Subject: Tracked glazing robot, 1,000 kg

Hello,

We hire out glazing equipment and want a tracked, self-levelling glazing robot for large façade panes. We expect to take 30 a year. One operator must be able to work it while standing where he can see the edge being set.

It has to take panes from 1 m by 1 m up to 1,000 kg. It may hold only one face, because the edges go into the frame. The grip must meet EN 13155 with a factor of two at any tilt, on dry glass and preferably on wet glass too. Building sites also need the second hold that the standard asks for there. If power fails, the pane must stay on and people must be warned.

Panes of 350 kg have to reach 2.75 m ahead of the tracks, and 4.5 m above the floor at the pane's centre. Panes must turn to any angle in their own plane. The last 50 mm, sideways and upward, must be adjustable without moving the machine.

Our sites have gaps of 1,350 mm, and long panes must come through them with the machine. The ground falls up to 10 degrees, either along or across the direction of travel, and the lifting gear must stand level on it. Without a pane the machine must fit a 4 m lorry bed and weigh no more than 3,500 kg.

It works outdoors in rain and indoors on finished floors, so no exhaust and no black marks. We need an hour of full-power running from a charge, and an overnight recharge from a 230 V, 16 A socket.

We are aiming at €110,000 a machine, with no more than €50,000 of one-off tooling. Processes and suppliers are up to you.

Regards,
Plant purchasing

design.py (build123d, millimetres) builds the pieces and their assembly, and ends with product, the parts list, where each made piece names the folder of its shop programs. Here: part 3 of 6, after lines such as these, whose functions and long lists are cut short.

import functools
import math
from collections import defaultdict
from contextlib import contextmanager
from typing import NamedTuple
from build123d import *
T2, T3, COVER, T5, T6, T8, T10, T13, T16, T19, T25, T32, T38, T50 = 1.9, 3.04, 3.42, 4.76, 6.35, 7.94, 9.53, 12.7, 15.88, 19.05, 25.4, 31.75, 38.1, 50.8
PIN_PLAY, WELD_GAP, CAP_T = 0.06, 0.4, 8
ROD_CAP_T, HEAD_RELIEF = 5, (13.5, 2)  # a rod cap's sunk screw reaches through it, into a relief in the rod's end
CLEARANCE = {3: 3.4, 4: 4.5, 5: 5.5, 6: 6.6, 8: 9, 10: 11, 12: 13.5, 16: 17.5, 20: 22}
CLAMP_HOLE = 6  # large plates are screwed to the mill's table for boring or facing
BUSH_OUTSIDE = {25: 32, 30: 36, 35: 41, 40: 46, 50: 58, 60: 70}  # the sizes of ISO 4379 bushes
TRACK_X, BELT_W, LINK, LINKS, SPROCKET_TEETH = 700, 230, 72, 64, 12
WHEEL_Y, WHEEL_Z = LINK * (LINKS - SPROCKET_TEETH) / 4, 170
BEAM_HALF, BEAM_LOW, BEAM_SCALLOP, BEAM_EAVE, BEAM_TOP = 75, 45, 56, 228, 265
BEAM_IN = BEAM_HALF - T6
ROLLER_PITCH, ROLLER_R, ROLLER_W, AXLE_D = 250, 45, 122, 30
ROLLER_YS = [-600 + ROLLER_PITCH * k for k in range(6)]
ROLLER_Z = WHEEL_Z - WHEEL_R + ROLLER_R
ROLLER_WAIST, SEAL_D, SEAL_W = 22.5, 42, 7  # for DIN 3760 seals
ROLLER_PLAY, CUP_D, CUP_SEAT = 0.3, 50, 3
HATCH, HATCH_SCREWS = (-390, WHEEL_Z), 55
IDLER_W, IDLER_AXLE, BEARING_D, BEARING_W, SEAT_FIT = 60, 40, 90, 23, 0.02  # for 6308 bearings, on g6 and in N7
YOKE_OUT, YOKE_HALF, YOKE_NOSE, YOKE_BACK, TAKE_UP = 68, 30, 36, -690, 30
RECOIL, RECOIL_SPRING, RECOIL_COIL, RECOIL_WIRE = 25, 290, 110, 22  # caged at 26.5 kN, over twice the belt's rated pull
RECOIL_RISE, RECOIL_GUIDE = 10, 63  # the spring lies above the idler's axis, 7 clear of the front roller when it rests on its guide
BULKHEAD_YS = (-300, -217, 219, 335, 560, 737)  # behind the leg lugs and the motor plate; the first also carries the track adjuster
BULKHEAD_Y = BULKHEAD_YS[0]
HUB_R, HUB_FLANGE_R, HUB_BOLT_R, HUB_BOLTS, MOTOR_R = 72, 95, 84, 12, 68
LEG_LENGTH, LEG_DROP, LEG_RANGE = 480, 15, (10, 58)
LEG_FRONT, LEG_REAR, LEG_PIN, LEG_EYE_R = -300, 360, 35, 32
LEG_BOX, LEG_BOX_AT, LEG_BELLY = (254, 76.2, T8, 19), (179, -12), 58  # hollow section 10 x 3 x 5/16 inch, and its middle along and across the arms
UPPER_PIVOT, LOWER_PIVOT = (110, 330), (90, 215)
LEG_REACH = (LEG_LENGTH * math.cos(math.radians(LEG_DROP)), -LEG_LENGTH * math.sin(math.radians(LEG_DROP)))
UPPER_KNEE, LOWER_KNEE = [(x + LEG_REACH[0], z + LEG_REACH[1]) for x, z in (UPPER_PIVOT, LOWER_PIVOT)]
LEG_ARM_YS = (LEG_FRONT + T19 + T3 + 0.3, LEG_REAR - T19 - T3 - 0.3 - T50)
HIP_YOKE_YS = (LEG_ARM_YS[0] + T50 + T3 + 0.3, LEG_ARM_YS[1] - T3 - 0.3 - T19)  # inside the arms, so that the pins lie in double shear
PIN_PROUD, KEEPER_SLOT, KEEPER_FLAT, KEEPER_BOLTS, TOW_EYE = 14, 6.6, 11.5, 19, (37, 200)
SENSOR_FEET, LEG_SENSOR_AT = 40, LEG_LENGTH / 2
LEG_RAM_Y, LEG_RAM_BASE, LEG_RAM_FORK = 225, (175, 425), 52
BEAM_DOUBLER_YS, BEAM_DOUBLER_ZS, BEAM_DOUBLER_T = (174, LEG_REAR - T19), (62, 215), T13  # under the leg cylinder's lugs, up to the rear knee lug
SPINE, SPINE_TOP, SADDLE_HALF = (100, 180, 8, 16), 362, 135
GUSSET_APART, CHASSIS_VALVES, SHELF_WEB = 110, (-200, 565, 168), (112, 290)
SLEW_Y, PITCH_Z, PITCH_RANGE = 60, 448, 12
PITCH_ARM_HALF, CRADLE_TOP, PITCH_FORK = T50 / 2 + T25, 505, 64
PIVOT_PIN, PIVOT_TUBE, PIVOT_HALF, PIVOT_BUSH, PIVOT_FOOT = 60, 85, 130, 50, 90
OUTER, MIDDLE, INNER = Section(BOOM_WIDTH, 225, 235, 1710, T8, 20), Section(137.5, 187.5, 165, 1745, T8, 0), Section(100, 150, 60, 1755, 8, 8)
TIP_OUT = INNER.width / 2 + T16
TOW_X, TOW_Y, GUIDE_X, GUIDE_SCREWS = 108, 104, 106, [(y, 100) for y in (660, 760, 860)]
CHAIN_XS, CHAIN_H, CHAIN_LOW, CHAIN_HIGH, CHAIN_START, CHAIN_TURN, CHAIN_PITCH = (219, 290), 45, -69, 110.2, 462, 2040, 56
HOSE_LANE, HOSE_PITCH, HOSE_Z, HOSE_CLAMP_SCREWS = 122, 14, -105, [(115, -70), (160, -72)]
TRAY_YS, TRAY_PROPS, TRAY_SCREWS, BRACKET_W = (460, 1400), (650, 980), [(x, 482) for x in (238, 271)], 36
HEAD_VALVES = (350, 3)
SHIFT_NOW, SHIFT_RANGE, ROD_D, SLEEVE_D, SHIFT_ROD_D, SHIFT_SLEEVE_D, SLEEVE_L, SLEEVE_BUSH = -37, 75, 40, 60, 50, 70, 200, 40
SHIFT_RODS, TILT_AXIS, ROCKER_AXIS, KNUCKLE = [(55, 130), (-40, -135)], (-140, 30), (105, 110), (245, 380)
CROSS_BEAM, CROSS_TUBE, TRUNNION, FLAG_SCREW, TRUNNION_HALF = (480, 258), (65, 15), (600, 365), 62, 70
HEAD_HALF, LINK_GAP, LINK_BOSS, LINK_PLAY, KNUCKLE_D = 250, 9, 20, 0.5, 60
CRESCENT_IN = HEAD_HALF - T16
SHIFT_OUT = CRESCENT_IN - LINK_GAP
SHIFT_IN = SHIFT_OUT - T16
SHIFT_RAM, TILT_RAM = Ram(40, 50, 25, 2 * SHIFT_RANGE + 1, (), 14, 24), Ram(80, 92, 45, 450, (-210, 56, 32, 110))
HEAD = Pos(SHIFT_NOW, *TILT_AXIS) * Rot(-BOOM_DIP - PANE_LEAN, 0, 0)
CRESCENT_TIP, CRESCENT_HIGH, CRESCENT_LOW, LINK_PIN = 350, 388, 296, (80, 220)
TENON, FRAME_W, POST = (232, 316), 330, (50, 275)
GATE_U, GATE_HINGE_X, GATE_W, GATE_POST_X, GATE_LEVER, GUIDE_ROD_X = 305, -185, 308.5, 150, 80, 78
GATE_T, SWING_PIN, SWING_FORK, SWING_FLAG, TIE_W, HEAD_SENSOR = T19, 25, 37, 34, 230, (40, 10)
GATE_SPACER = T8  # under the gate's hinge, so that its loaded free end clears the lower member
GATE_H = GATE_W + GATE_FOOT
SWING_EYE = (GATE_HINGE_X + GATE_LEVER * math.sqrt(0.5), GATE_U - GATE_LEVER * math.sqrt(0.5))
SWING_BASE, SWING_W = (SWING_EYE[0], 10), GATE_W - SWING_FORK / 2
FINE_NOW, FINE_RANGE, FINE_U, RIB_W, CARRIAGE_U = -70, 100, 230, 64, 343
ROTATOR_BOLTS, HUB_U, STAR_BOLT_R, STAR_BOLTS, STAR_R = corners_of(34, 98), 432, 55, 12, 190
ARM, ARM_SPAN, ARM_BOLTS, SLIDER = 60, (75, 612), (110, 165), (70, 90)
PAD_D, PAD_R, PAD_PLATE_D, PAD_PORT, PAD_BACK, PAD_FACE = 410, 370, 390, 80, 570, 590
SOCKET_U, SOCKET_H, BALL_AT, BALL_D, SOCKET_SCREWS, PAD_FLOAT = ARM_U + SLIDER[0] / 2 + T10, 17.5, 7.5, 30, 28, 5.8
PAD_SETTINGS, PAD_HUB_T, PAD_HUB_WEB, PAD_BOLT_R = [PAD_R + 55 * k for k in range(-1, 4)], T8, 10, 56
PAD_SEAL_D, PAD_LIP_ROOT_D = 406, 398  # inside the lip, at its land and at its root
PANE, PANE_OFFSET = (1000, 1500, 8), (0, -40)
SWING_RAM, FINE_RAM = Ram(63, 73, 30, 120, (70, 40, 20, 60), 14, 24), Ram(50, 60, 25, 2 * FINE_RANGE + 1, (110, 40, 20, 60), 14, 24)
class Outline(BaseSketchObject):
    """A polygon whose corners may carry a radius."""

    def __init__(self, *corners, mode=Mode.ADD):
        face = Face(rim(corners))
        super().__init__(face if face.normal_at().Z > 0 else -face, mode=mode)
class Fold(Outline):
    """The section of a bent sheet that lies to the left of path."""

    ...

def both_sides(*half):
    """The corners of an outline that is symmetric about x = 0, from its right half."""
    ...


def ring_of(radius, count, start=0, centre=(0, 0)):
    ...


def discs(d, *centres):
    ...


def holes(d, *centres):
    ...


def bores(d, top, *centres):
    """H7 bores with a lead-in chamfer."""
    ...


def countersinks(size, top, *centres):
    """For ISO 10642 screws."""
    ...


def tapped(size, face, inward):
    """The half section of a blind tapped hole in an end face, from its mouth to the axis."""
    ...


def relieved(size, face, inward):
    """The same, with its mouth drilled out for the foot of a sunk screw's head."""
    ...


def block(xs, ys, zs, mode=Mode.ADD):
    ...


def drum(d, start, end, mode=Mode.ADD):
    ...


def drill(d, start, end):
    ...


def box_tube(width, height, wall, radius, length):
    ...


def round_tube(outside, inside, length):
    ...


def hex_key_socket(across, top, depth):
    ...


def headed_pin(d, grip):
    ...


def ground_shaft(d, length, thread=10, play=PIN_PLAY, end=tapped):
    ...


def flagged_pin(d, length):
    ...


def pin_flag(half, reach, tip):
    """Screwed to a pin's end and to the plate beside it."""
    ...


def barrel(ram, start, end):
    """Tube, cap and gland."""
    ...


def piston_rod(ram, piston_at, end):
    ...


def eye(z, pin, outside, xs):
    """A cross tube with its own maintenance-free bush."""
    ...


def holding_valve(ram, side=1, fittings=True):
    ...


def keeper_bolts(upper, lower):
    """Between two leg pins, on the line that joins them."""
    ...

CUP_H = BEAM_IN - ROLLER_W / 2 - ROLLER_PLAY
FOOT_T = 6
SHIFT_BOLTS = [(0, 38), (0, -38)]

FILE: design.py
def guide_sleeve(rod, outside, length=SLEEVE_L, deep=SLEEVE_BUSH):
    seat = BUSH_OUTSIDE[rod] / 2
    half = [(rod / 2 + 1, deep), (seat, deep), (seat, 0.5), (seat + 0.5, 0), (outside / 2 - 1, 0), (outside / 2, 1)]
    with BuildPart() as sleeve:
        with BuildSketch(Plane.XZ):
            Outline(*half, *[(r, length - z) for r, z in reversed(half)])
        revolve(axis=Axis.Z)
    return sleeve.part


def make_shift_sleeve():
    return guide_sleeve(SHIFT_ROD_D, SHIFT_SLEEVE_D)


def make_lift_sleeve():
    return guide_sleeve(ROD_D, SLEEVE_D)


SHIFT_BARREL = SHIFT_RAM.cap + SHIFT_RAM.piston + SHIFT_RAM.stroke + 26


def make_shift_barrel():
    with BuildPart() as body:
        with BuildSketch(Plane.XY.offset(TIP_OUT)):
            SlotOverall(104, 64, rotation=90)
            holes(CLEARANCE[10], *SHIFT_BOLTS)
            holes(SHIFT_RAM.outside - 1, (0, 0))
        extrude(amount=14)
        barrel(SHIFT_RAM, -SHIFT_BARREL / 2, SHIFT_BARREL / 2)
    return body.part


def make_shift_rod():
    end = SHIFT_IN + SHIFT_NOW
    with BuildPart() as rod:
        piston_rod(SHIFT_RAM, SHIFT_RAM.cap + 0.5 + SHIFT_RANGE + SHIFT_NOW - SHIFT_BARREL / 2, end)
        drill(12, (0, 0, end - 26), (0, 0, end))
    return rod.part


# ---------------------------------------------------------------- energy chain

VALVE_FEET, BRACKET_SCREWS = [(HEAD_VALVES[0] + y, HEAD_VALVES[1]) for y in (100, -100)], [(CHAIN_START + BRACKET_W / 2, z) for z in (-12, -36)]
CHAIN_SCREWS = [CHAIN_HIGH - 12, CHAIN_HIGH - 33]


def make_tow_spacer():
    return box_tube(60, 80, 5, 10, TOW_X - TIP_OUT)


def make_tow_arm():
    with BuildPart() as arm:
        with BuildSketch():
            Outline((TOW_Y - 38, -52, 10), (CHAIN_START + BRACKET_W + 8, -52, 10), (CHAIN_START + BRACKET_W + 8, 52, 10), (TOW_Y - 38, 52, 10))
            holes(8, *VALVE_FEET, *BRACKET_SCREWS)
        extrude(amount=T10)
    return arm.part


HEAD_BLOCK, COVER_SCREWS = (164, 88, 92), [(55, 22), (-5, -24)]
HEAD_FITTINGS = [(y, z) for y in (30, 10, -10, -30) for z in (26, 50, 74)]


def make_head_valve_block():
    length, height, depth = HEAD_BLOCK
    with BuildPart() as valves:
        with BuildSketch():
            RectangleRounded(222, 40, 6)
            holes(CLEARANCE[8], *[(y - HEAD_VALVES[0], 0) for y, _ in VALVE_FEET])
        extrude(amount=FOOT_T)
        block((-length / 2, length / 2), (-height / 2, height / 2), (0, depth))
        for y, z in HEAD_FITTINGS:
            drum(15, (-length / 2, y, z), (-length / 2 - 8, y, z))
        for x, y in COVER_SCREWS:
            drill(6, (-x, y, depth - 14), (-x, y, depth))
    return valves.part


VALVE_COVER_X = TOW_X + T10 + HEAD_BLOCK[2] + T2
VALVE_COVER_PATH = [(TOW_X + 13, -52), (VALVE_COVER_X, -52), (VALVE_COVER_X, 62), (TOW_X + 13, 62)]


def make_valve_cover():
    front, rear = HEAD_VALVES[0] - 100, HEAD_VALVES[0] + 85
    with BuildPart() as cover:
        with BuildSketch(Plane.XY.offset(-rear)):
            Fold(VALVE_COVER_PATH, T2, 3)
        extrude(amount=rear - front)
        with BuildSketch(Plane((VALVE_COVER_X, 0, 0), x_dir=(0, 0, -1), z_dir=(1, 0, 0))):
            Outline((rear, -44), (rear + 105, 54, 6), (rear, 54))
        extrude(amount=-T2)
        for y, z in COVER_SCREWS:
            drill(CLEARANCE[6], (VALVE_COVER_X - 3, HEAD_VALVES[1] + z, y - HEAD_VALVES[0]), (VALVE_COVER_X + 1, HEAD_VALVES[1] + z, y - HEAD_VALVES[0]))
    return cover.part


BRACKET_PATH = [(TOW_X + T10 + T6, -50), (TOW_X + T10 + T6, 127), (CHAIN_XS[1], 127), (CHAIN_XS[1], 0)]


def make_chain_bracket():
    with BuildPart() as bracket:
        with BuildSketch():
            Fold(BRACKET_PATH, T6, 10)
        extrude(amount=BRACKET_W / 2, both=True)
        for _, z in BRACKET_SCREWS:
            drill(CLEARANCE[8], (TOW_X, z, 0), (TOW_X + 20, z, 0))
        for z in CHAIN_SCREWS:
            drill(CLEARANCE[6], (CHAIN_XS[1] - 1, z, 0), (CHAIN_XS[1] + 10, z, 0))
    return bracket.part


def make_guide_arm():
    with BuildPart() as arm:
        with BuildSketch():
            Outline((MIDDLE.mouth, 66), (900, 66, 10), (900, 124, 10), (MIDDLE.mouth, 136))
            holes(8, *GUIDE_SCREWS)
        extrude(amount=T10)
    return arm.part


GUIDE_FLOOR = CHAIN_HIGH - CHAIN_H - 0.2 - T3
GUIDE_PATH = [(GUIDE_X + T10, 175), (GUIDE_X + T10, GUIDE_FLOOR), (CHAIN_XS[1] + 3, GUIDE_FLOOR), (CHAIN_XS[1] + 3, 24)]


def make_chain_guide():
    wall, front, floor_end, rear = GUIDE_X + T10, 600, 1505, 1930
    with BuildPart() as guide:
        with BuildSketch(Plane.XY.offset(-floor_end)):
            Fold(GUIDE_PATH, T3, 4)
        extrude(amount=floor_end - front)
        with BuildSketch(Plane((wall, 0, 0), x_dir=(0, 0, -1), z_dir=(1, 0, 0))):
            Outline((floor_end, GUIDE_FLOOR + 12), (rear, GUIDE_FLOOR + 12, 8), (rear - 65, 175), (floor_end, 175))
        extrude(amount=T3)
        with BuildSketch(Plane((wall, 0, 0), x_dir=(0, 0, -1), z_dir=(1, 0, 0))):
            Outline((front, 124), (rear - 65, 175), (front, 175))
            discs(CLEARANCE[8], *GUIDE_SCREWS)
        extrude(amount=T3, mode=Mode.SUBTRACT)
    return guide.part


TRAY_PATH = [(CHAIN_XS[0] - 9, -38), (CHAIN_XS[0] - 9, CHAIN_LOW - T3), (CHAIN_XS[1] + 9, CHAIN_LOW - T3), (CHAIN_XS[1] + 9, -38)]


def make_chain_tray():
    with BuildPart() as tray:
        with BuildSketch(Plane.XY.offset(-TRAY_YS[1])):
            Fold(TRAY_PATH, T3, 4)
        extrude(amount=TRAY_YS[1] - TRAY_YS[0])
        for x, y in TRAY_SCREWS:
            drill(CLEARANCE[6], (x, CHAIN_LOW - 5, -y), (x, CHAIN_LOW + 1, -y))
    return tray.part


def make_tray_prop():
    side, under = OUTER.width / 2, CHAIN_LOW - T3
    with BuildPart() as prop:
        with BuildSketch():
            Outline((side, -84), (CHAIN_XS[1], under - 16, 6), (CHAIN_XS[1], under), (CHAIN_XS[0] - 20, under, 6), (side, -20))
            holes(6, *HOSE_CLAMP_SCREWS)
        extrude(amount=T6)
    return prop.part


HOSE_CLAMP_T = 14


def make_hose_clamp():
    with BuildPart() as clamp:
        with BuildSketch():
            Outline(*[(x, z, 4) for x, z in ((HOSE_LANE - 16, HOSE_Z - 16), (HOSE_LANE + 72, HOSE_Z - 16), (HOSE_LANE + 72, HOSE_Z + 44), (HOSE_LANE - 16, HOSE_Z + 44))])
            with Locations((HOSE_LANE + 2 * HOSE_PITCH, HOSE_Z)):
                SlotCenterToCenter(4 * HOSE_PITCH, 13, mode=Mode.SUBTRACT)
            holes(CLEARANCE[6], *HOSE_CLAMP_SCREWS)
        extrude(amount=HOSE_CLAMP_T)
    return clamp.part


@functools.cache
def energy_chain():
    """Drawn from the side: x along the boom, y up, z across."""
    middle, radius, width, band = (CHAIN_LOW + CHAIN_HIGH) / 2, (CHAIN_HIGH - CHAIN_LOW - CHAIN_H) / 2, CHAIN_XS[1] - CHAIN_XS[0], 7
    run = [CHAIN_START + 70 + CHAIN_PITCH * k for k in range(int((CHAIN_TURN - CHAIN_START - 70) / CHAIN_PITCH) + 1)]
    links = [*(Pos(x, middle + s * radius) for s in (1, -1) for x in run), *(Pos(CHAIN_TURN, middle) * Rot(0, 0, -a) * Pos(0, radius) for a in (22.5, 67.5, 112.5, 157.5))]
    with BuildPart() as chain:
        with BuildSketch() as bands:
            for r, mode in ((radius + CHAIN_H / 2, Mode.ADD), (radius - CHAIN_H / 2, Mode.SUBTRACT)):
                Outline((CHAIN_START, middle - r), (CHAIN_TURN + r, middle - r, r), (CHAIN_TURN + r, middle + r, r), (CHAIN_START, middle + r), mode=mode)
        extrude(amount=band)
        extrude(Pos(0, 0, width - band) * bands.sketch, amount=band)
        add([link * Pos(0, s * (CHAIN_H / 2 - 3.5), width / 2) * Box(16 + 8 * (s > 0), 4, width - 2, mode=Mode.PRIVATE) for link in links for s in (1, -1)])
        add([link * Pos(CHAIN_PITCH / 2 - 6, 0, width) * Box(2, CHAIN_H + 20, 3, mode=Mode.PRIVATE) for link in links], mode=Mode.SUBTRACT)
        block((CHAIN_START, CHAIN_START + 40), (CHAIN_LOW, CHAIN_LOW + 8), (0, width))
        for x, y in TRAY_SCREWS:
            drill(6, (y, CHAIN_LOW, x - CHAIN_XS[0]), (y, CHAIN_LOW + 8, x - CHAIN_XS[0]))
        for z in CHAIN_SCREWS:
            drill(6, (CHAIN_START + BRACKET_W / 2, z, width - band), (CHAIN_START + BRACKET_W / 2, z, width))
    return chain.part


def chain_run(mode):
    with BuildPart() as run:
        add(energy_chain())
        block((CHAIN_START - 1, CHAIN_TURN - CHAIN_PITCH / 2), (CHAIN_HIGH - CHAIN_H - 1, CHAIN_HIGH + 1), (-1, CHAIN_XS[1]), mode)
    return run.part


def make_chain_fixed_run():
    return chain_run(Mode.SUBTRACT)


def make_chain_moving_run():
    return chain_run(Mode.INTERSECT)


# ---------------------------------------------------------------- shift frame and tilt linkage

LINK_FOOT = tuple((HEAD * Pos(0, -LINK_PIN[0], LINK_PIN[1])).position)[1:]
LINK_LENGTH, ROCKER_LENGTH, TILT_RAM_LENGTH = math.dist(LINK_FOOT, KNUCKLE), math.dist(ROCKER_AXIS, KNUCKLE), math.dist(TRUNNION, KNUCKLE)
LUG_LENGTH = math.dist(TRUNNION, CROSS_BEAM)
LINK_GRIP = LINK_BOSS + 2 * T16 + LINK_GAP + LINK_PLAY


def make_shift_plate():
    with BuildPart() as plate:
        with BuildSketch():
            Outline((-215, 55, 55), (-10, 160, 80), (160, 275, 400), (330, 305, 400), (CROSS_BEAM[0] + 50, 308, 48), (CROSS_BEAM[0] + 50, 206, 48), (285, 195, 200), (165, 72, 60), (42, 25, 80), (-2, -85, 80), (18, -186, 46), (-130, -172, 30))
            holes(CROSS_TUBE[0] + WELD_GAP, CROSS_BEAM)
            holes(CLAMP_HOLE, (-105, -70), (-50, 70), (180, 190), (360, 250))
        extrude(amount=T16)
        bores(SHIFT_ROD_D, T16, *SHIFT_RODS)
        bores(BUSH_OUTSIDE[ROD_D], T16, TILT_AXIS)
        bores(30, T16, ROCKER_AXIS)
        countersinks(12, T16, (0, 0))
    return plate.part


def make_cross_beam():
    return round_tube(CROSS_TUBE[0], CROSS_TUBE[0] - 2 * CROSS_TUBE[1], 2 * SHIFT_OUT + 6)


def make_beam_plug():
    bore = CROSS_TUBE[0] - 2 * CROSS_TUBE[1]
    with BuildPart() as plug:
        drum(bore + 5, (0, 0, 0), (0, 0, 2))
        drum(bore + 0.1, (0, 0, 0), (0, 0, -14))
    return plug.part


def make_trunnion_lug():
    with BuildPart() as lug:
        with BuildSketch():
            Outline((-42, -40, 38), (LUG_LENGTH + 52, -56, 40), (LUG_LENGTH + 52, -8), (LUG_LENGTH - 6, -8), (LUG_LENGTH - 6, 42), (-42, 40, 38))  # hooks round the cross beam, clear of the boom's collar
            holes(CROSS_TUBE[0] + WELD_GAP, (LUG_LENGTH, 0))
            holes(8, (FLAG_SCREW, 0))
        extrude(amount=T16)
        bores(35, T16, (0, 0))
    return lug.part


TRUNNION_PIN = T16 + 26


def make_trunnion_pin():
    return flagged_pin(35, TRUNNION_PIN)


def make_pin_flag():
    return pin_flag(40, FLAG_SCREW, 16)


def make_shift_guide_rod():
    return ground_shaft(SHIFT_ROD_D, 2 * SHIFT_OUT + 0.2, end=relieved)


BOSS_OUT = HEAD_HALF + 25


def make_tilt_shaft():
    return ground_shaft(ROD_D, 2 * BOSS_OUT + 0.2, end=relieved)


def make_tilt_barrel():
    """Its trunnions lie at z = 0."""
    with BuildPart() as body:
        with BuildSketch(Plane.XY.offset(-40)):
            RectangleRounded(2 * TRUNNION_HALF, 104, 24)
            Circle(TILT_RAM.outside / 2 - 1, mode=Mode.SUBTRACT)
        extrude(amount=80)
        barrel(TILT_RAM, -535, 150)
        for s in (1, -1):
            drill(35.04, (s * (TRUNNION_HALF - 25.5), 0, 0), (s * TRUNNION_HALF, 0, 0))
        holding_valve(TILT_RAM)
    return body.part


def make_tilt_rod():
    with BuildPart() as rod:
        piston_rod(TILT_RAM, TILT_RAM.cap + 39 - 535, TILT_RAM_LENGTH)
        eye(TILT_RAM_LENGTH, KNUCKLE_D + 0.06, 90, (-30, 30))
    return rod.part


def make_knuckle_bar():
    end, seat = HEAD_HALF + LINK_GAP + T16 + 0.3, 17.53
    half = [*tapped(10, end, -1)[::-1], (14, end), (15 - PIN_PLAY / 2, end - 0.97), (15 - PIN_PLAY / 2, HEAD_HALF), (seat - 0.5, HEAD_HALF), (seat, HEAD_HALF - 0.5), (seat, CRESCENT_IN), (KNUCKLE_D / 2 - 1, CRESCENT_IN), (KNUCKLE_D / 2, CRESCENT_IN - 1)]
    with BuildPart() as bar:
        with BuildSketch(Plane.XZ):
            Outline(*half, *[(r, -z) for r, z in reversed(half)])
        revolve(axis=Axis.Z)
    return bar.part


def make_rocker():
    with BuildPart() as rocker:
        with BuildSketch():
            Outline((-40, -40, 38), (25, -40, 60), (90, -26, 100), (ROCKER_LENGTH - 70, -30, 100), (ROCKER_LENGTH + 40, -42, 38), (ROCKER_LENGTH + 40, 40, 38), (ROCKER_LENGTH - 25, 40, 60), (ROCKER_LENGTH - 90, 24, 100), (90, 26, 100), (25, 40, 60), (-40, 40, 38))
        extrude(amount=T16)
        bores(BUSH_OUTSIDE[30], T16, (0, 0))
        bores(35, T16, (ROCKER_LENGTH, 0))
    return rocker.part


def make_curved_link():
    with BuildPart() as link:
        with BuildSketch():
            Outline((-16, 34), (LINK_LENGTH / 2, 122, 440), (LINK_LENGTH + 16, 34), (LINK_LENGTH - 12, -24), (LINK_LENGTH / 2, 48, 380), (12, -24))
            discs(78, (0, 0), (LINK_LENGTH, 0))
            holes(22, (56, 25))
        extrude(amount=T16)
        bores(BUSH_OUTSIDE[30], T16, (0, 0), (LINK_LENGTH, 0))
    return link.part


def make_link_pin():
    return headed_pin(30, LINK_GRIP)


def make_link_spacer():
    return round_tube(46, 30.4, T8)


def make_crescent():
    with BuildPart() as crescent:
        with BuildSketch():
            half = [(-35, CRESCENT_LOW, 236), (-CRESCENT_TIP, CRESCENT_LOW, 44), (-CRESCENT_TIP, CRESCENT_HIGH, 44), (62, CRESCENT_HIGH, 315)]
            Outline(*half, *[(y, -z, r) for y, z, r in reversed(half)])
            discs(120, (0, 0))
            discs(88, (-LINK_PIN[0], LINK_PIN[1]))
            holes(62 + WELD_GAP, (0, 0))
            holes(CLAMP_HOLE, *[(y, s * z) for y, z in ((-190, 335), (0, 125)) for s in (1, -1)])
            with Locations(*[(-sum(TENON) / 2, s * (FRAME_W + T16 / 2)) for s in (1, -1)]):
                Rectangle(TENON[1] - TENON[0] + WELD_GAP, T16 + WELD_GAP, mode=Mode.SUBTRACT)
        extrude(amount=T16)
        bores(30, T16, (-LINK_PIN[0], LINK_PIN[1]))
    return crescent.part


def boss(bore, outside, length):
    seat, r = bore / 2, outside / 2
    with BuildPart() as ring:
        with BuildSketch(Plane.XZ):
            Outline((seat, 0), (r - 1, 0), (r, 1), (r, length - 1), (r - 1, length), (seat + 0.5, length), (seat, length - 0.5))
        revolve(axis=Axis.Z)
    return ring.part


def make_tilt_boss():
    return boss(ROD_D, 62, BOSS_OUT - SHIFT_OUT - 0.5)


def make_link_boss():  # lengthens the seat of an overhung link pin
    return boss(30, 50, LINK_BOSS)


def frame_member(*rear):
    """Drawn from below: x across, y forward."""
    tenon = [(CRESCENT_IN, 222), (CRESCENT_IN, TENON[0]), (HEAD_HALF + 6, TENON[0]), (HEAD_HALF + 6, TENON[1]), (CRESCENT_IN, TENON[1]), (CRESCENT_IN, CRESCENT_TIP - 2)]
    with BuildPart() as member:
        with BuildSketch():
            Outline(*both_sides(*tenon), *rear)
        extrude(amount=T16)
        bores(35, T16, (GATE_HINGE_X, GATE_U))
    return member.part


def make_lower_member():
    return frame_member()


SWING_TAB = SWING_BASE[1] - 32


def make_upper_member():
    x = SWING_BASE[0]
    with BuildPart() as member:
        add(frame_member((x - 45, 222, 20), (x - 32, SWING_TAB, 26), (x + 32, SWING_TAB, 26), (x + 70, 222, 20)))
        drill(SWING_PIN, (*SWING_BASE, 0), (*SWING_BASE, T16))
        for spot in ((x, 90), (x, 200), (-60, 320), (150, 285)):
            drill(CLAMP_HOLE, (*spot, 0), (*spot, T16))
    return member.part


def make_frame_post():
    return box_tube(POST[0], POST[0], 5, 10, 2 * FRAME_W)


def make_swing_tie():
    """Between the crescents; it carries the lower end of the swing cylinder's base pin."""
    with BuildPart() as tie:
        with BuildSketch():
            Outline(*both_sides((CRESCENT_IN - 60, -30, 60), (CRESCENT_IN - 25, -8, 40), (CRESCENT_IN, -8), (CRESCENT_IN, 52)))
            holes(SWING_PIN, SWING_BASE)
            holes(8, *[(HEAD_SENSOR[0] + x, HEAD_SENSOR[1]) for x in (SENSOR_FEET, -SENSOR_FEET)])
        extrude(amount=T16)
    return tie.part


SWING_GRIP, SWING_ROD_PIN = FRAME_W + T16 - TIE_W, T16 + SWING_FORK + GATE_T - 0.5


def make_swing_base_pin():
    return headed_pin(SWING_PIN, SWING_GRIP)


def make_swing_rod_pin():
    return flagged_pin(SWING_PIN, SWING_ROD_PIN)


def make_swing_flag():
    return pin_flag(24, SWING_FLAG, 12)


SWING_LENGTH = SWING_EYE[1] - SWING_BASE[1]


def make_swing_barrel():
    with BuildPart() as body:
        barrel(SWING_RAM, 30, 204)
        block((-16, 16), (-16, 16), (0, 32))
        eye(0, SWING_PIN, 46, (TIE_W + T16 + 0.5 - SWING_W, FRAME_W - 0.5 - SWING_W))
        holding_valve(SWING_RAM, -1)
    return body.part


def make_swing_rod():
    with BuildPart() as rod:
        piston_rod(SWING_RAM, 30 + SWING_RAM.cap + 3, SWING_LENGTH)
        eye(SWING_LENGTH, SWING_PIN, 46, (1 - SWING_FORK / 2, SWING_FORK / 2 - 1))
    return rod.part


# ---------------------------------------------------------------- gate and lift carriage

def gate_plate(flip, *rear):
    """x across (flip turns it round), y forward; its countersunk face looks away from the gate."""
    corners = [(GATE_HINGE_X - 40, GATE_U - 40, 38), (GATE_HINGE_X - 40, GATE_U + 40, 38), (GATE_POST_X + 29, GATE_U + 40, 8), (GATE_POST_X + 29, GATE_U - 40, 8), *rear]
    with BuildPart() as plate:
        with BuildSketch():
            Outline(*[(flip * x, *rest) for x, *rest in corners])
        extrude(amount=GATE_T)
        bores(BUSH_OUTSIDE[35], GATE_T, (flip * GATE_HINGE_X, GATE_U))
        countersinks(12, GATE_T, (GUIDE_ROD_X, GATE_U), (-GUIDE_ROD_X, GATE_U))
    return plate.part


def make_lower_gate_plate():
    return gate_plate(1)


def make_upper_gate_plate():
    (x, u), edge = SWING_EYE, GATE_U - 40
    with BuildPart() as plate:
        add(gate_plate(-1, (45, edge, 15), (34, FINE_U - 34, 30), (-34, FINE_U - 34, 30), (-45, edge, 15), (x + 36, edge, 8), (x + 28, u - 27, 24), (x - 28, u - 27, 24), (x - 36, edge, 8)))
        countersinks(12, GATE_T, (0, FINE_U))
        drill(SWING_PIN, (-x, u, 0), (-x, u, GATE_T))
    return plate.part


def make_hinge_tube():
    return round_tube(60, 44, GATE_H)


def make_gate_post():
    return box_tube(POST[0], POST[0], 5, 10, GATE_H)


def make_swing_lever():
    with BuildPart() as lever:
        with BuildSketch():
            Outline((0, -40), (GATE_LEVER + 28, -27, 24), (GATE_LEVER + 28, 27, 24), (0, 40))
            Circle(45)
            holes(60 + WELD_GAP, (0, 0))
            holes(SWING_PIN, (GATE_LEVER, 0))
            holes(8, (GATE_LEVER - SWING_FLAG, 0))
        extrude(amount=T16)
    return lever.part


def make_gate_pin():
    return ground_shaft(35, 2 * (FRAME_W + T16) + 0.2)


GATE_RING = (60, 35.4)


def make_gate_washer():
    return round_tube(*GATE_RING, T2)


def make_gate_spacer():
    return round_tube(*GATE_RING, GATE_SPACER)


def make_lift_guide_rod():
    return ground_shaft(ROD_D, GATE_H - T2, 12)


def make_rod_shim():  # picked to fill what the welded gate leaves over a guide rod
    return round_tube(ROD_D, CLEARANCE[12], T2)


def carriage_rib(thickness, *rear):
    with BuildPart() as rib:
        with BuildSketch():
            Outline(*both_sides((GUIDE_ROD_X + 40, GATE_U - 41, 36), (GUIDE_ROD_X + 40, CARRIAGE_U)), *rear)
            holes(SLEEVE_D + WELD_GAP, (GUIDE_ROD_X, GATE_U), (-GUIDE_ROD_X, GATE_U))
        extrude(amount=thickness)
    return rib.part


def make_upper_rib():
    return carriage_rib(T13)


def make_lower_rib():
    with BuildPart() as rib:
        add(carriage_rib(T16, (-62, GATE_U - 41, 20), (-22, FINE_U - 24, 24), (22, FINE_U - 24, 24), (62, GATE_U - 41, 20)))
        drill(CLEARANCE[12], (0, FINE_U, 0), (0, FINE_U, T16))
    return rib.part


UNION_PIN, UNION_GAP, HUB_SPIGOT = (0, 42), 2, 50
ELBOW_X, ELBOW_MOUTH = 38, 68  # the union's elbows lead the vacuum hoses past both sides of the fine lift's barrel


def make_carriage_plate():
    with BuildPart() as plate:
        with BuildSketch():
            RectangleRounded(2 * GUIDE_ROD_X + 80, 244, 30)
            holes(44, (0, 0))
            holes(CLEARANCE[12], *ROTATOR_BOLTS)
            holes(8, UNION_PIN)
        extrude(amount=T16)
    return plate.part


FINE_BARREL = FINE_RAM.cap + FINE_RAM.piston + FINE_RAM.stroke + 16 + 12
FINE_LENGTH = GATE_W - FINE_NOW + RIB_W


def make_fine_lift_barrel():
    with BuildPart() as body:
        drum(FINE_RAM.outside, (0, 0, 0), (0, 0, 16))
        barrel(FINE_RAM, 12, FINE_BARREL)
        drill(12, (0, 0, 0), (0, 0, 20))
        holding_valve(FINE_RAM, -1)
    return body.part


def make_fine_lift_rod():
    with BuildPart() as rod:
        piston_rod(FINE_RAM, 12 + FINE_RAM.cap + 0.5 + FINE_RANGE - FINE_NOW, FINE_LENGTH)
        drill(12, (0, 0, FINE_LENGTH - 24), (0, 0, FINE_LENGTH))
    return rod.part


ROTATOR_H = HUB_U - CARRIAGE_U - T16
STAR_RING = ring_of(STAR_BOLT_R, STAR_BOLTS, 15)


def make_rotator_housing():
    with BuildPart() as housing:
        with BuildSketch(Plane.XZ):
            Outline((25, 0), (120, 0), (120, ROTATOR_H - 12, 6), (80.1, ROTATOR_H - 12), (80.1, 20), (25, 20))
        revolve(axis=Axis.Z)
        drum(56, (-100, 128, 33), (105, 128, 33))
        drum(64, (105, 128, 33), (215, 128, 33))  # orbital motor
        for x, y in ROTATOR_BOLTS:
            drill(12, (x, y, 0), (x, y, 24))
    return housing.part


def make_rotator_ring():
    with BuildPart() as ring:
        drum(160, (0, 0, 20.1), (0, 0, ROTATOR_H))
        drill(HUB_SPIGOT, (0, 0, 0), (0, 0, ROTATOR_H))
        for x, y in STAR_RING:
            drill(10, (x, y, ROTATOR_H - 26), (x, y, ROTATOR_H))
    return ring.part


def make_union_body():
    """It floats on its spindle, clear of the carriage plate; the slot in its torque arm lies round a screw's head."""
    with BuildPart() as body:
        with BuildSketch(Plane.XY.offset(-UNION_GAP)):
            Outline(*both_sides((17, 0), (17, UNION_PIN[1] + 12, 4), (6.7, UNION_PIN[1] + 12), (6.7, UNION_PIN[1] - 10, 3)))
        extrude(amount=-6)
        drum(56, (0, 0, -UNION_GAP), (0, 0, -62))
        drum(12, (-ELBOW_X, 0, -54), (ELBOW_X, 0, -54))
        for x in (ELBOW_X, -ELBOW_X):
            drum(16, (x, 0, -46), (x, 0, -ELBOW_MOUTH))
        drill(40.1, (0, 0, 0), (0, 0, -50.1))
        drill(46.1, (0, 0, -43.9), (0, 0, -50.1))
    return body.part


UNION_END = HUB_U + 2 * T10 + ARM + 26


def make_union_spindle():
    with BuildPart() as spindle:
        drum(39.96, (0, 0, -50), (0, 0, UNION_END - CARRIAGE_U))
        drum(46, (0, 0, -50), (0, 0, -44))  # retaining collar
    return spindle.part


# ---------------------------------------------------------------- pad cross

def make_rear_star():
    return star_plate(10, HUB_SPIGOT + 0.2)


def make_front_star():
    return star_plate(CLEARANCE[10], 42)


def star_plate(arm_holes, middle):
    with BuildPart() as star:
        with BuildSketch():
            Circle(90)
            with PolarLocations(0, 8):
                Outline((0, -26), (STAR_R, -26, 8), (STAR_R, 26, 8), (0, 26))
            holes(middle, (0, 0))
            holes(CLEARANCE[10], *STAR_RING)
            holes(arm_holes, *[p for r in ARM_BOLTS for p in ring_of(r, 8)])
        extrude(amount=T10)
    return star.part


def make_hub_spacer():
    """Its spigot goes through the rear star into the rotator's ring, and centres the union's spindle."""
    spigot, tip = (HUB_SPIGOT - PIN_PLAY) / 2, -T10 - 8
    with BuildPart() as spacer:
        with BuildSketch(Plane.XZ):
            Outline((20, tip), (spigot - 1, tip), (spigot, tip + 1), (spigot, 0), (69, 0), (70, 1), (70, ARM - 1), (69, ARM), (20, ARM))
        revolve(axis=Axis.Z)
        with Locations(*STAR_RING):
            Hole(CLEARANCE[10] / 2)
        drill(8, (0, 19, ARM / 2), (0, 45, ARM / 2))
        drill(9, (0, 45, ARM / 2), (0, 71, ARM / 2))
    return spacer.part


def make_set_screw(d, length):
    with BuildPart() as screw:
        drum(d, (0, 0, 0), (0, 0, -length))
        hex_key_socket(d / 2, 0, d / 2)
    return screw.part


def make_pad_arm():
    with BuildPart() as arm:
        add(box_tube(ARM, ARM, 4, 8, ARM_SPAN[1] - ARM_SPAN[0]))
        for r in ARM_BOLTS:
            drill(17.5, (0, -ARM, r - ARM_SPAN[0]), (0, ARM, r - ARM_SPAN[0]))
        for r in PAD_SETTINGS:
            drill(10.5, (0, 0, r - ARM_SPAN[0]), (-ARM, 0, r - ARM_SPAN[0]))
    return arm.part


def make_crush_sleeve():
    return round_tube(17.2, 11.4, ARM)


def make_sling_post():  # one in each spare spoke of the stars: opposite posts take the ends of a safety strap, so that two straps cross over all four edges of the pane
    return round_tube(30, CLEARANCE[10], ARM)


def make_pad_slider():
    size, length = SLIDER
    with BuildPart() as slider:
        add(Pos(0, 0, -length / 2) * box_tube(size, size, 4.5, 9, length))
        drill(CLEARANCE[10], (0, 0, 0), (size, 0, 0))
    return slider.part


def make_slider_seat():
    with BuildPart() as seat:
        with BuildSketch():
            RectangleRounded(SLIDER[1] - 10, SLIDER[0], 6)
            holes(BALL_D + 1, (0, 0))
            holes(8, (SOCKET_SCREWS, 0), (-SOCKET_SCREWS, 0))
        extrude(amount=T10)
    return seat.part


def make_knob_boss():
    return round_tube(28, 10, T13)


KNOB_STUD = 80


def make_star_knob():
    """Its stud passes through one of the arm's holes, and bears on the far wall."""
    with BuildPart() as knob:
        with BuildSketch(Plane.XY.offset(KNOB_STUD + 8)):
            Circle(25)
            holes(18, *ring_of(29, 6))
        extrude(amount=16)
        drum(20, (0, 0, KNOB_STUD), (0, 0, KNOB_STUD + 8))
        drum(10, (0, 0, 0), (0, 0, KNOB_STUD))
    return knob.part


def make_ball_socket():
    r, mouth = BALL_D / 2 + 0.05, 12
    rise = math.sqrt(r * r - mouth * mouth)
    with BuildPart() as socket:
        with BuildSketch(Plane.XZ):
            with BuildLine():
                Polyline((r, BALL_AT), (r, 0), (35, 0), (35, 6), (21, 6), (21, SOCKET_H), (mouth, SOCKET_H), (mouth, BALL_AT + rise))
                RadiusArc((mouth, BALL_AT + rise), (r, BALL_AT), r)
            make_face()
        revolve(axis=Axis.Z)
        with Locations((SOCKET_SCREWS, 0), (-SOCKET_SCREWS, 0)):
            Hole(CLEARANCE[8] / 2)
    return socket.part


STEM, STEM_D = PAD_BACK - PAD_HUB_WEB - SOCKET_U - BALL_AT, 20


def make_ball_stem():
    r, neck = BALL_D / 2, STEM_D / 2
    rise = math.sqrt(r * r - neck * neck)
    with BuildPart() as stem:
        with BuildSketch(Plane.XZ):
            with BuildLine():
                Polyline((neck, rise), (neck, STEM), *tapped(10, STEM, -1), (0, -rise), (neck, -rise))
                RadiusArc((neck, -rise), (r, 0), -r)
                RadiusArc((r, 0), (neck, rise), -r)
            make_face()
        revolve(axis=Axis.Z)
    return stem.part


PAD_SPRING = PAD_BACK - PAD_HUB_T - SOCKET_U - SOCKET_H
PAD_BOLTS = [p for angle in (60, 120) for p in ring_of(PAD_BOLT_R, 2, angle)]


def make_pad_flange():
    with BuildPart() as flange:
        with BuildSketch():
            Circle(PAD_BOLT_R + 10)
            holes(30.2, (0, 0))
            holes(CLEARANCE[6], *PAD_BOLTS)
        extrude(amount=PAD_HUB_T)
    return flange.part


def make_pad_hub():
    """The stem sits in its top; its foot, z = 0, lies on the back of the pad."""
    seat, top, head = STEM_D / 2 + 0.04, PAD_HUB_WEB + 12, 1.12 * 10 + 0.3
    with BuildPart() as hub:
        with BuildSketch(Plane.XZ):
            Outline((head, 0), (15, 0), (15, top - 0.5), (14.5, top), (seat + 0.5, top), (seat, top - 0.5), (seat, PAD_HUB_WEB), (5.5, PAD_HUB_WEB), (5.5, head - 5.5))
        revolve(axis=Axis.Z)
    return hub.part


def make_pad_spring():
    return round_tube(40, 33, PAD_SPRING)


PORT_AT = (-PAD_PORT * math.sqrt(0.5), PAD_PORT * math.sqrt(0.5))


def make_pad_plate():
    with BuildPart() as plate:
        with BuildSketch():
            Circle(PAD_PLATE_D / 2)
            holes(12, PORT_AT)
            holes(6, *PAD_BOLTS)  # the bonded rubber seals these
        extrude(amount=T10)
    return plate.part

PAD_WEB, PAD_H, PAD_RIBS, PAD_CHANNELS = T10 + 6, PAD_FACE - PAD_BACK, range(30, 185, 14), 24


def make_pad_rubber():
    edge, lip = PAD_PLATE_D / 2, PAD_D / 2
    ribs = [c for r in reversed(PAD_RIBS) for c in ((r + 4, PAD_WEB), (r + 3, PAD_H - 2), (r - 3, PAD_H - 2), (r - 4, PAD_WEB))]
    with BuildPart() as rubber:
        with BuildSketch(Plane.XZ):
            Outline((0, T10), (edge, T10), (edge, 2), (edge + 5, 2), (edge + 6, 12), (lip, PAD_H), (PAD_SEAL_D / 2, PAD_H), (PAD_LIP_ROOT_D / 2, PAD_WEB), *ribs, (0, PAD_WEB))
        revolve(axis=Axis.Z)
        # Channels lead the air from between the ribs to the port
        with BuildSketch(Plane.XY.offset(PAD_WEB)):
            with PolarLocations((PAD_RIBS[0] + PAD_RIBS[-1]) / 2, PAD_CHANNELS):
                Rectangle(PAD_RIBS[-1] - PAD_RIBS[0] + 10, 4)
            discs(22, PORT_AT)
        extrude(amount=PAD_H, mode=Mode.SUBTRACT)
        for spot in (PORT_AT, (0, 0)):
            drill(14, (*spot, 0), (*spot, PAD_H))
    return rubber.part


def make_pad_coupling():
    with BuildPart() as coupling:
        drum(12, (0, 0, 0), (0, 0, -8))
        drum(19, (0, 0, 0), (0, 0, 28))
        drum(17, (0, 0, 18), (40, 0, 18))
        drill(7, (0, 0, -8), (0, 0, 21))
        drill(7, (0, 0, 18), (40, 0, 18))
    return coupling.part


def make_pane():
    with BuildPart() as pane:
        with BuildSketch():
            Rectangle(*PANE[:2])
        extrude(amount=PANE[2])
    return pane.part


# ---------------------------------------------------------------- where each copy goes, and in which order

LEFT, RIGHT, REAR, FRONT, UP, DOWN = Vector(1, 0, 0), Vector(-1, 0, 0), Vector(0, 1, 0), Vector(0, -1, 0), Vector(0, 0, 1), Vector(0, 0, -1)
PLACES, BODIES = defaultdict(list), defaultdict(list)
JOINS, GROUPS, JOINTS, LOOPS, DRIVES, COUPLES, SPRINGS, STOPS, CABLES = ([] for _ in range(9))
benches, frames = [[]], [Location()]


def at(point):
    """A point of the frame in use, in the robot's frame."""
    return [round(v, 4) for v in (frames[-1] * Pos(Vector(point))).position]


def way_of(direction):
    return [round(v, 7) for v in (frames[-1] * Pos(Vector(direction))).position - frames[-1].position]


def along(point, axis, x=None):
    """The piece's z along axis."""
    return Plane(Vector(point), x_dir=x, z_dir=axis).location


def lengthwise(x, thickness, side=1, y=0, z=0):
    """An upright plate that runs fore and aft, from x outward on that side."""
    return along((x if side > 0 else -x - thickness, y, z), LEFT, REAR)


def crosswise(y, thickness, side=1, x=0, z=0):
    """An upright plate across the robot, from y rearward; on the right side it is turned over."""
    return along((x, y + thickness, z), FRONT, LEFT) if side > 0 else along((x, y, z), REAR, RIGHT)


@contextmanager
def within(frame):
    frames.append(frames[-1] * frame)
    yield
    frames.pop()


def copy_of(piece, body, place):
    PLACES[piece].append(frames[-1] * place)
    BODIES[body].append(name := f"{piece}-{len(PLACES[piece])}")
    return name


def step(names, way=None, travel=None, then=(), **how):
    """then: the further moves of its way, from its place outward."""
    if then:
        how["path"] = [way_of(move) for move in (way * travel, *then)]
    elif way is not None:
        how.update({"from": way_of(way), "travel": travel})
    benches[-1].append({"put": names, **how})


def put(piece, body, place, way=None, travel=60, **how):
    """Adds a copy, which comes from way; weld, press, glue and snap name what it is joined to."""
    name = copy_of(piece, body, place)
    JOINS.extend([name, other, kind] for kind in ("weld", "press", "glue", "snap") for other in how.pop(kind, ()))
    step([name], way, travel, **how)
    return name


@contextmanager
def aside(name, way=None, travel=100, **how):
    """What is put in this block is built on a bench, and then goes in as one."""
    benches.append([])
    yield
    GROUPS.append({"group": name, "steps": benches.pop()})
    step([f"@{name}"], way, travel, **how)


def screws(piece, body, points, axis, more=5, **how):
    """Screws whose heads bear at these points and face along axis. Those in tapped holes go in with thread locker; M10 and over are class 10.9."""
    step(names := [copy_of(piece, body, along(p, axis)) for p in points], axis, int(piece.rpartition("x")[2]) + more, **how)
    return names


def nuts(size, body, points, axis, travel=30, way=None):
    step(names := [copy_of(f"Lock nut M{size}", body, along(p, axis)) for p in points], way or axis, travel)
    return names


def bush(size, length, body, face, axis, seat):
    """Pressed in from the face at that point, against axis."""
    return put(f"Bush {size}x{length}", body, along(Vector(face) - axis * length, axis), axis, length + 5, press=[seat])


def capped(cap, body, face, axis, **how):
    put(cap, body, along(face, axis), axis, 15, **how)
    screws("Sunk screw M10x25", body, [Vector(face) + axis * (ROD_CAP_T if cap == "Rod cap" else CAP_T)], axis, **how)


def pinned(pin, cap, body, head, axis, grip, **how):
    """A headed pin, pushed in along axis, with its cap and screw."""
    put(pin, body, along(head, axis), -axis, grip + 10)
    capped(cap, body, Vector(head) + axis * (grip + 0.2), axis, **how)


def shafted(shaft, cap, body, start, axis, grip):
    """A ground shaft, pushed in along axis, with a cap and screw at each end."""
    put(shaft, body, along(Vector(start) - axis * 0.1, axis), -axis, grip + 10)
    capped(cap, body, Vector(start) - axis * 0.1, -axis)
    capped(cap, body, Vector(start) + axis * (grip + 0.1), axis)


def unit(parts, place, way, travel, **how):
    """The fixed and the moving part of a bought unit."""
    step(names := [copy_of(piece, body, place) for piece, body in parts], way, travel, **how)
    return names


def joint(name, kind, on, moves, point, axis, span=None, **more):
    JOINTS.append({"name": name, "type": kind, "on": on, "moves": moves, "at": at(point), "axis": way_of(axis), **({"range": list(span)} if span else {}), **more})


def loop(first, second, point, axis):
    LOOPS.append({"between": [first, second], "at": at(point), "axis": way_of(axis)})


def drive(name, by, rated, peak, speed):
    """Peak is at the relief valve's 250 bar, rated at about 225."""
    # Only the travel motors have a brake; cylinders are held by their valves, slew and rotation by their worms
    DRIVES.append({"joint": name, "by": by, "rated": rated, "peak": peak, "speed": speed, "brake": True})


def pinned_ram(name, kind, base_body, rod_body, base, end, pin_axis, way, travel, **how):
    """A cylinder between two pins."""
    line = (Vector(end) - Vector(base)).normalized()
    parts = unit([(f"{kind} barrel", f"{name} barrel"), (f"{kind} rod", f"{name} rod")], along(base, line, pin_axis), way, travel, **how)
    joint(f"{name} swivel", "hinge", base_body, f"{name} barrel", base, pin_axis)
    joint(f"{name} stroke", "slide", f"{name} barrel", f"{name} rod", base, line)
    loop(f"{name} rod", rod_body, end, pin_axis)
    return parts


def fit_track(s, name):
    track, out, mid = f"{name} track", LEFT * s, s * TRACK_X
    spot = lambda x, y, z: (mid + s * x, y, z)
    guide = lambda x: lengthwise(mid + x, T13, z=WHEEL_Z)
    with aside(f"{name} beam"):
        halves = [put("Left beam side", track, along((mid, 0, 0), FRONT, LEFT))]
        put("Idler guide", track, guide(BEAM_IN - T13), RIGHT, 100, weld=halves)
        bulkheads = [put("Beam bulkhead", track, crosswise(y, T13, x=mid, z=WHEEL_Z), RIGHT, 150, weld=halves) for y in BULKHEAD_YS]
        with aside(f"{name} beam half", RIGHT, 100):
            halves.append(put("Right beam side", track, along((mid, 0, 0), REAR, RIGHT), weld=[*halves, *bulkheads]))
            put("Idler guide", track, guide(-BEAM_IN), LEFT, 100, weld=halves[1:])
        inner = [halves[s > 0]]
        put("Motor plate", track, lengthwise(TRACK_X - BEAM_HALF - T25, T25, s, WHEEL_Y, WHEEL_Z), -out, weld=inner)
        knees = [put("Knee lug", track, crosswise(y, T19, s), -out, weld=inner) for y in (LEG_FRONT, HIP_YOKE_YS[0], LEG_REAR - T19)]
        doubler = put("Beam doubler", track, lengthwise(TRACK_X - BEAM_HALF - BEAM_DOUBLER_T, BEAM_DOUBLER_T, s), -out, weld=[*inner, knees[-1]])
        for y in (LEG_RAM_Y - LEG_RAM_FORK / 2 - T19, LEG_RAM_Y + LEG_RAM_FORK / 2):
            put("Leg ram lug", track, crosswise(y, T19, s), -out, weld=[doubler])

    # Idler, yoke, caged spring and grease ram slide into the beam as one
    yoke, idler, hub, back = f"{name} yoke", f"{name} idler", Vector(mid, -WHEEL_Y, WHEEL_Z), Vector(mid, YOKE_BACK, WHEEL_Z + RECOIL_RISE)
    with aside(f"{name} tensioner", FRONT, 750):
        adjuster = put("Track adjuster", track, along((mid, BULKHEAD_Y, back.Z), FRONT, out))
        spring = put("Recoil spring", track, along(back, REAR), FRONT, 350)
        with aside(yoke, FRONT, 60):
            bridge = put("Yoke bridge", yoke, crosswise(YOKE_BACK - T16, T16, x=mid, z=back.Z))
            for way in (LEFT, RIGHT):
                put("Yoke cheek", yoke, lengthwise(mid + (YOKE_OUT - T13 if way.X > 0 else -YOKE_OUT), T13, 1, -WHEEL_Y, WHEEL_Z), way, weld=[bridge])
        cage = nuts(20, track, [back + FRONT * T16], FRONT)[0]  # run on while a press holds the spring
        with aside(idler, FRONT, 200):
            wheel = put("Idler", idler, along(hub + RIGHT * IDLER_W / 2, LEFT))
            for way in (LEFT, RIGHT):
                rings = unit([("Bearing inner ring", yoke), ("Bearing outer ring", idler)], along(hub + way * (IDLER_W / 2 - BEARING_W), way), way, 50)
                JOINS.append([rings[1], wheel, "press"])
                put("Idler spacer", yoke, along(hub + way * IDLER_W / 2, way), way, 20)
        put("Idler axle", yoke, along(hub + RIGHT * YOKE_OUT, LEFT), LEFT, 150)
        screws("Set screw M6x16", yoke, [hub + way * (YOKE_OUT - T13 / 2) + FRONT * ((IDLER_AXLE - SEAT_FIT) / 2 + 16) for way in (LEFT, RIGHT)], FRONT)
    screws("Hex bolt M16x35", track, [(mid, BULKHEAD_Y + T13, back.Z)], REAR)
    # Grease moves the whole of it TAKE_UP each way, to tension the belt or let it off; only the recoil is listed
    joint(f"{name} recoil", "slide", track, yoke, hub, REAR, (0, RECOIL))
    joint(idler, "hinge", yoke, idler, hub, LEFT)
    STOPS.extend({"joint": f"{name} recoil", "at": end, "between": [bridge, other]} for end, other in ((0, cage), (RECOIL, adjuster)))
    SPRINGS.append({"copy": spring, "from": [yoke, at(back)], "to": [track, at(back + REAR * RECOIL_SPRING)]})
    for way in (LEFT, RIGHT):
        place = along(Vector(mid, *HATCH) + way * BEAM_HALF, way, REAR)
        put("Beam hatch", track, place, way, 20)
        screws("Hex bolt M6x10", track, [(place * Pos(x, 0, T3)).position for x in (HATCH_SCREWS, -HATCH_SCREWS)], way)

    # Bottom rollers
    for k, y in enumerate(ROLLER_YS, 1):
        roller, centre = f"{name} roller {k}", Vector(mid, y, ROLLER_Z)
        with aside(roller, DOWN, 100):
            shell = put("Track roller", roller, along(centre + RIGHT * ROLLER_W / 2, LEFT, REAR))
            for way in (LEFT, RIGHT):
                seat = centre + way * (ROLLER_W / 2 - SEAL_W)
                bush(AXLE_D, 25, roller, seat, way, shell)
                put("Roller seal", roller, along(seat, way), way, 15, press=[shell])
            put("Roller axle", track, along(centre + RIGHT * (BEAM_IN - CUP_H + CUP_SEAT), LEFT), LEFT, 150)
            put("Oil plug", roller, along(centre + REAR * ROLLER_WAIST, REAR), REAR, 12)  # with thread sealant
            for way in (LEFT, RIGHT):
                put("Roller cup", track, along(centre + way * BEAM_IN, -way), way, 15)
        for way in (LEFT, RIGHT):
            screws("Flange bolt M16x35", track, [centre + way * BEAM_HALF], way)
        joint(roller, "hinge", track, roller, centre, LEFT)

    # Travel drive and belt
    sprocket, axis = f"{name} sprocket", along((mid, WHEEL_Y, WHEEL_Z), out, REAR)
    motor = unit([("Travel motor", track), ("Travel hub", sprocket)], axis, out, 300)
    screws("Cap screw M10x40", track, [spot(-BEAM_HALF - T25, *p) for p in ring_of(HUB_BOLT_R, HUB_BOLTS, 0, (WHEEL_Y, WHEEL_Z))], -out)
    toothed = put("Sprocket", sprocket, axis * Pos(0, 0, -T16 / 2), out, 120)
    screws("Cap screw M10x30", sprocket, [spot(T16 / 2, *p) for p in ring_of(HUB_BOLT_R, HUB_BOLTS, 0, (WHEEL_Y, WHEEL_Z))], out)
    belt = put("Track belt", track, along((mid, 0, WHEEL_Z), LEFT, REAR), in_place="wound")  # endless: it is levered on while the adjuster is let down
    joint(f"{name} travel", "hinge", track, sprocket, (mid, WHEEL_Y, WHEEL_Z), LEFT)
    COUPLES.append({"follows": idler, "drive": f"{name} travel", "between": [wheel, toothed], "belt": belt})
    drive(f"{name} travel", motor, 1800, 2000, 105)


def fit_centre_frame():
    body = "centre frame"
    spine = put("Centre spine", body, along((0, LEG_FRONT + T19, SPINE_TOP - SPINE[1] / 2), REAR, LEFT))
    saddle = put("Saddle plate", body, Pos(0, 0, SPINE_TOP), UP, weld=[spine])
    for s in (1, -1):
        put("Saddle gusset", body, crosswise(SLEW_Y + (s * GUSSET_APART - T16) / 2, T16), DOWN, 200, weld=[spine, saddle])
    for y in HIP_YOKE_YS:
        put("Hip yoke", body, crosswise(y, T19), DOWN, 200, weld=[spine, saddle])
    put("Centre end plate", body, crosswise(LEG_FRONT, T19), FRONT, weld=[spine, saddle])
    rear = put("Centre end plate", body, crosswise(LEG_REAR - T19, T19, -1), REAR, weld=[spine, saddle])
    for s in (1, -1):
        put("Pitch lug", body, lengthwise(PIVOT_HALF, T25, s, SLEW_Y, PITCH_Z), UP, weld=[saddle])
        put("Pitch ram lug", body, lengthwise(PITCH_FORK - T19, T19, s), REAR, weld=[rear])
    for y in (LEG_RAM_Y - LEG_RAM_FORK / 2 - T32, LEG_RAM_Y + LEG_RAM_FORK / 2):
        put("Leg ram bridge", body, crosswise(y, T32), UP, weld=[saddle])
    put("Valve shelf", body, across(1), REAR, weld=[rear])
    put("Tow eye", body, along((0, LEG_FRONT, TOW_EYE[1]), FRONT, LEFT), FRONT, 20)
    screws("Hex bolt M12x25", body, [(s * TOW_EYE[0], LEG_FRONT - 8, TOW_EYE[1]) for s in (1, -1)], FRONT)


def fit_leg_pins(s, body, upper, lower, open_side):
    """One leg's shims and pins at one of its ends, and the keeper between the pins."""
    spot = lambda p, y: Vector(s * p[0], y, p[1])
    rise = (spot(upper, 0) - spot(lower, 0)).normalized()
    for pivot, way in ((upper, UP), (lower, DOWN)):
        for y, inward in ((LEG_FRONT + T19, REAR), (LEG_REAR - T19, FRONT)):
            put("Leg shim", body, along(spot(pivot, y), inward), (way + open_side).normalized(), 80)
        if pivot == UPPER_PIVOT:  # each upper arm lies between two shims at its hip
            for y, outward in ((HIP_YOKE_YS[0], FRONT), (HIP_YOKE_YS[1] + T19, REAR)):
                put("Leg shim", body, along(spot(pivot, y), outward), (way + open_side).normalized(), 80)
        put("Leg pin", body, along(spot(pivot, LEG_FRONT - PIN_PROUD), REAR, rise * -way.Z), FRONT, LEG_REAR - LEG_FRONT + 20)
    put("Pin keeper", body, along((spot(upper, LEG_FRONT) + spot(lower, LEG_FRONT)) / 2, FRONT, rise), (open_side - rise * open_side.dot(rise)).normalized(), 45)
    screws("Hex bolt M10x25", body, [spot(p, LEG_FRONT - T6) for p in keeper_bolts(upper, lower)], FRONT)


def fit_angle_sensor(piece, body, point, axis, row, **how):
    """An inclinometer whose two screws lie along row."""
    put(piece, body, along(point, axis, row.cross(axis)), axis, 40)
    screws("Cap screw M8x16", body, [Vector(point) + axis * FOOT_T + row * (s * SENSOR_FEET) for s in (1, -1)], axis, **how)


def fit_leg(s, name):
    spot = lambda p, y: Vector(s * p[0], y, p[1])
    track, reach = f"{name} track", Vector(s * LEG_REACH[0], 0, LEG_REACH[1])
    lower, inner_faces = f"{name} lower leg", (LEG_ARM_YS[0] + T50, LEG_ARM_YS[1])
    with aside(lower, LEFT * s, 150):
        box = put("Leg box", lower, along(spot(LOWER_PIVOT, inner_faces[s > 0]), FRONT * s, reach) * Pos(*LEG_BOX_AT))
        hips = [spot(LOWER_PIVOT, y + T50 * (s > 0)) for y in LEG_ARM_YS]
        arms = [put("Lower leg arm", lower, along(hip, FRONT * s, reach), way, weld=[box]) for hip, way in zip(hips, (FRONT, REAR))]
        for arm, hip in zip(arms, hips):
            for end in (hip, hip + reach):
                bush(LEG_PIN, 50, lower, end + FRONT * s * T50, FRONT * s, arm)
    uppers = [f"{name} {end} arm" for end in ("front", "rear")]
    for body, y, way in zip(uppers, inner_faces, (FRONT, REAR)):
        with aside(body, LEFT * s, 150):
            hip = spot(UPPER_PIVOT, y)
            arm = put("Leg arm", body, along(hip, way, reach))
            for end in (hip, hip + reach):
                bush(LEG_PIN, 50, body, end + way * T50, way, arm)
            if way == FRONT:
                fit_angle_sensor("Leg sensor", body, hip + reach.normalized() * LEG_SENSOR_AT, REAR, reach.normalized())
    fit_leg_pins(s, "centre frame", UPPER_PIVOT, LOWER_PIVOT, LEFT * s)
    ram = pinned_ram(f"{name} leg ram", "Leg", "centre frame", track, spot(LEG_RAM_BASE, LEG_RAM_Y), spot(LOWER_KNEE, LEG_RAM_Y), FRONT * s, Vector(0.66 * s, 0, 0.75), 300)
    pinned("Leg ram pin", "Small cap", "centre frame", spot(LEG_RAM_BASE, LEG_RAM_Y + LEG_RAM_FORK / 2 + T32), FRONT, LEG_RAM_FORK + 2 * T32)
    with aside(f"{name} track unit", LEFT * s, 200):
        fit_track(s, name)
    fit_leg_pins(s, track, UPPER_KNEE, LOWER_KNEE, RIGHT * s)
    turn = (LEG_RANGE[0] - LEG_DROP, LEG_RANGE[1] - LEG_DROP)
    if s > 0:
        joint("left leg", "hinge", track, "left lower leg", spot(LOWER_KNEE, 0), REAR, turn)
        joint("left hip", "hinge", "left lower leg", "centre frame", spot(LOWER_PIVOT, 0), REAR)
    else:
        joint("right leg", "hinge", "centre frame", "right lower leg", spot(LOWER_PIVOT, 0), FRONT, turn)
        joint("right knee", "hinge", "right lower leg", track, spot(LOWER_KNEE, 0), REAR)
    for body, y in zip(uppers, LEG_ARM_YS):
        joint(body, "hinge", "centre frame", body, spot(UPPER_PIVOT, y + T50 / 2), REAR)
        loop(body, track, spot(UPPER_KNEE, y + T50 / 2), REAR)
    drive(f"{name} leg", ram, 18500, 20600, 4)  # 96 kN on 214 mm; with the legs drawn under the lever is a third less, and the load nearly half
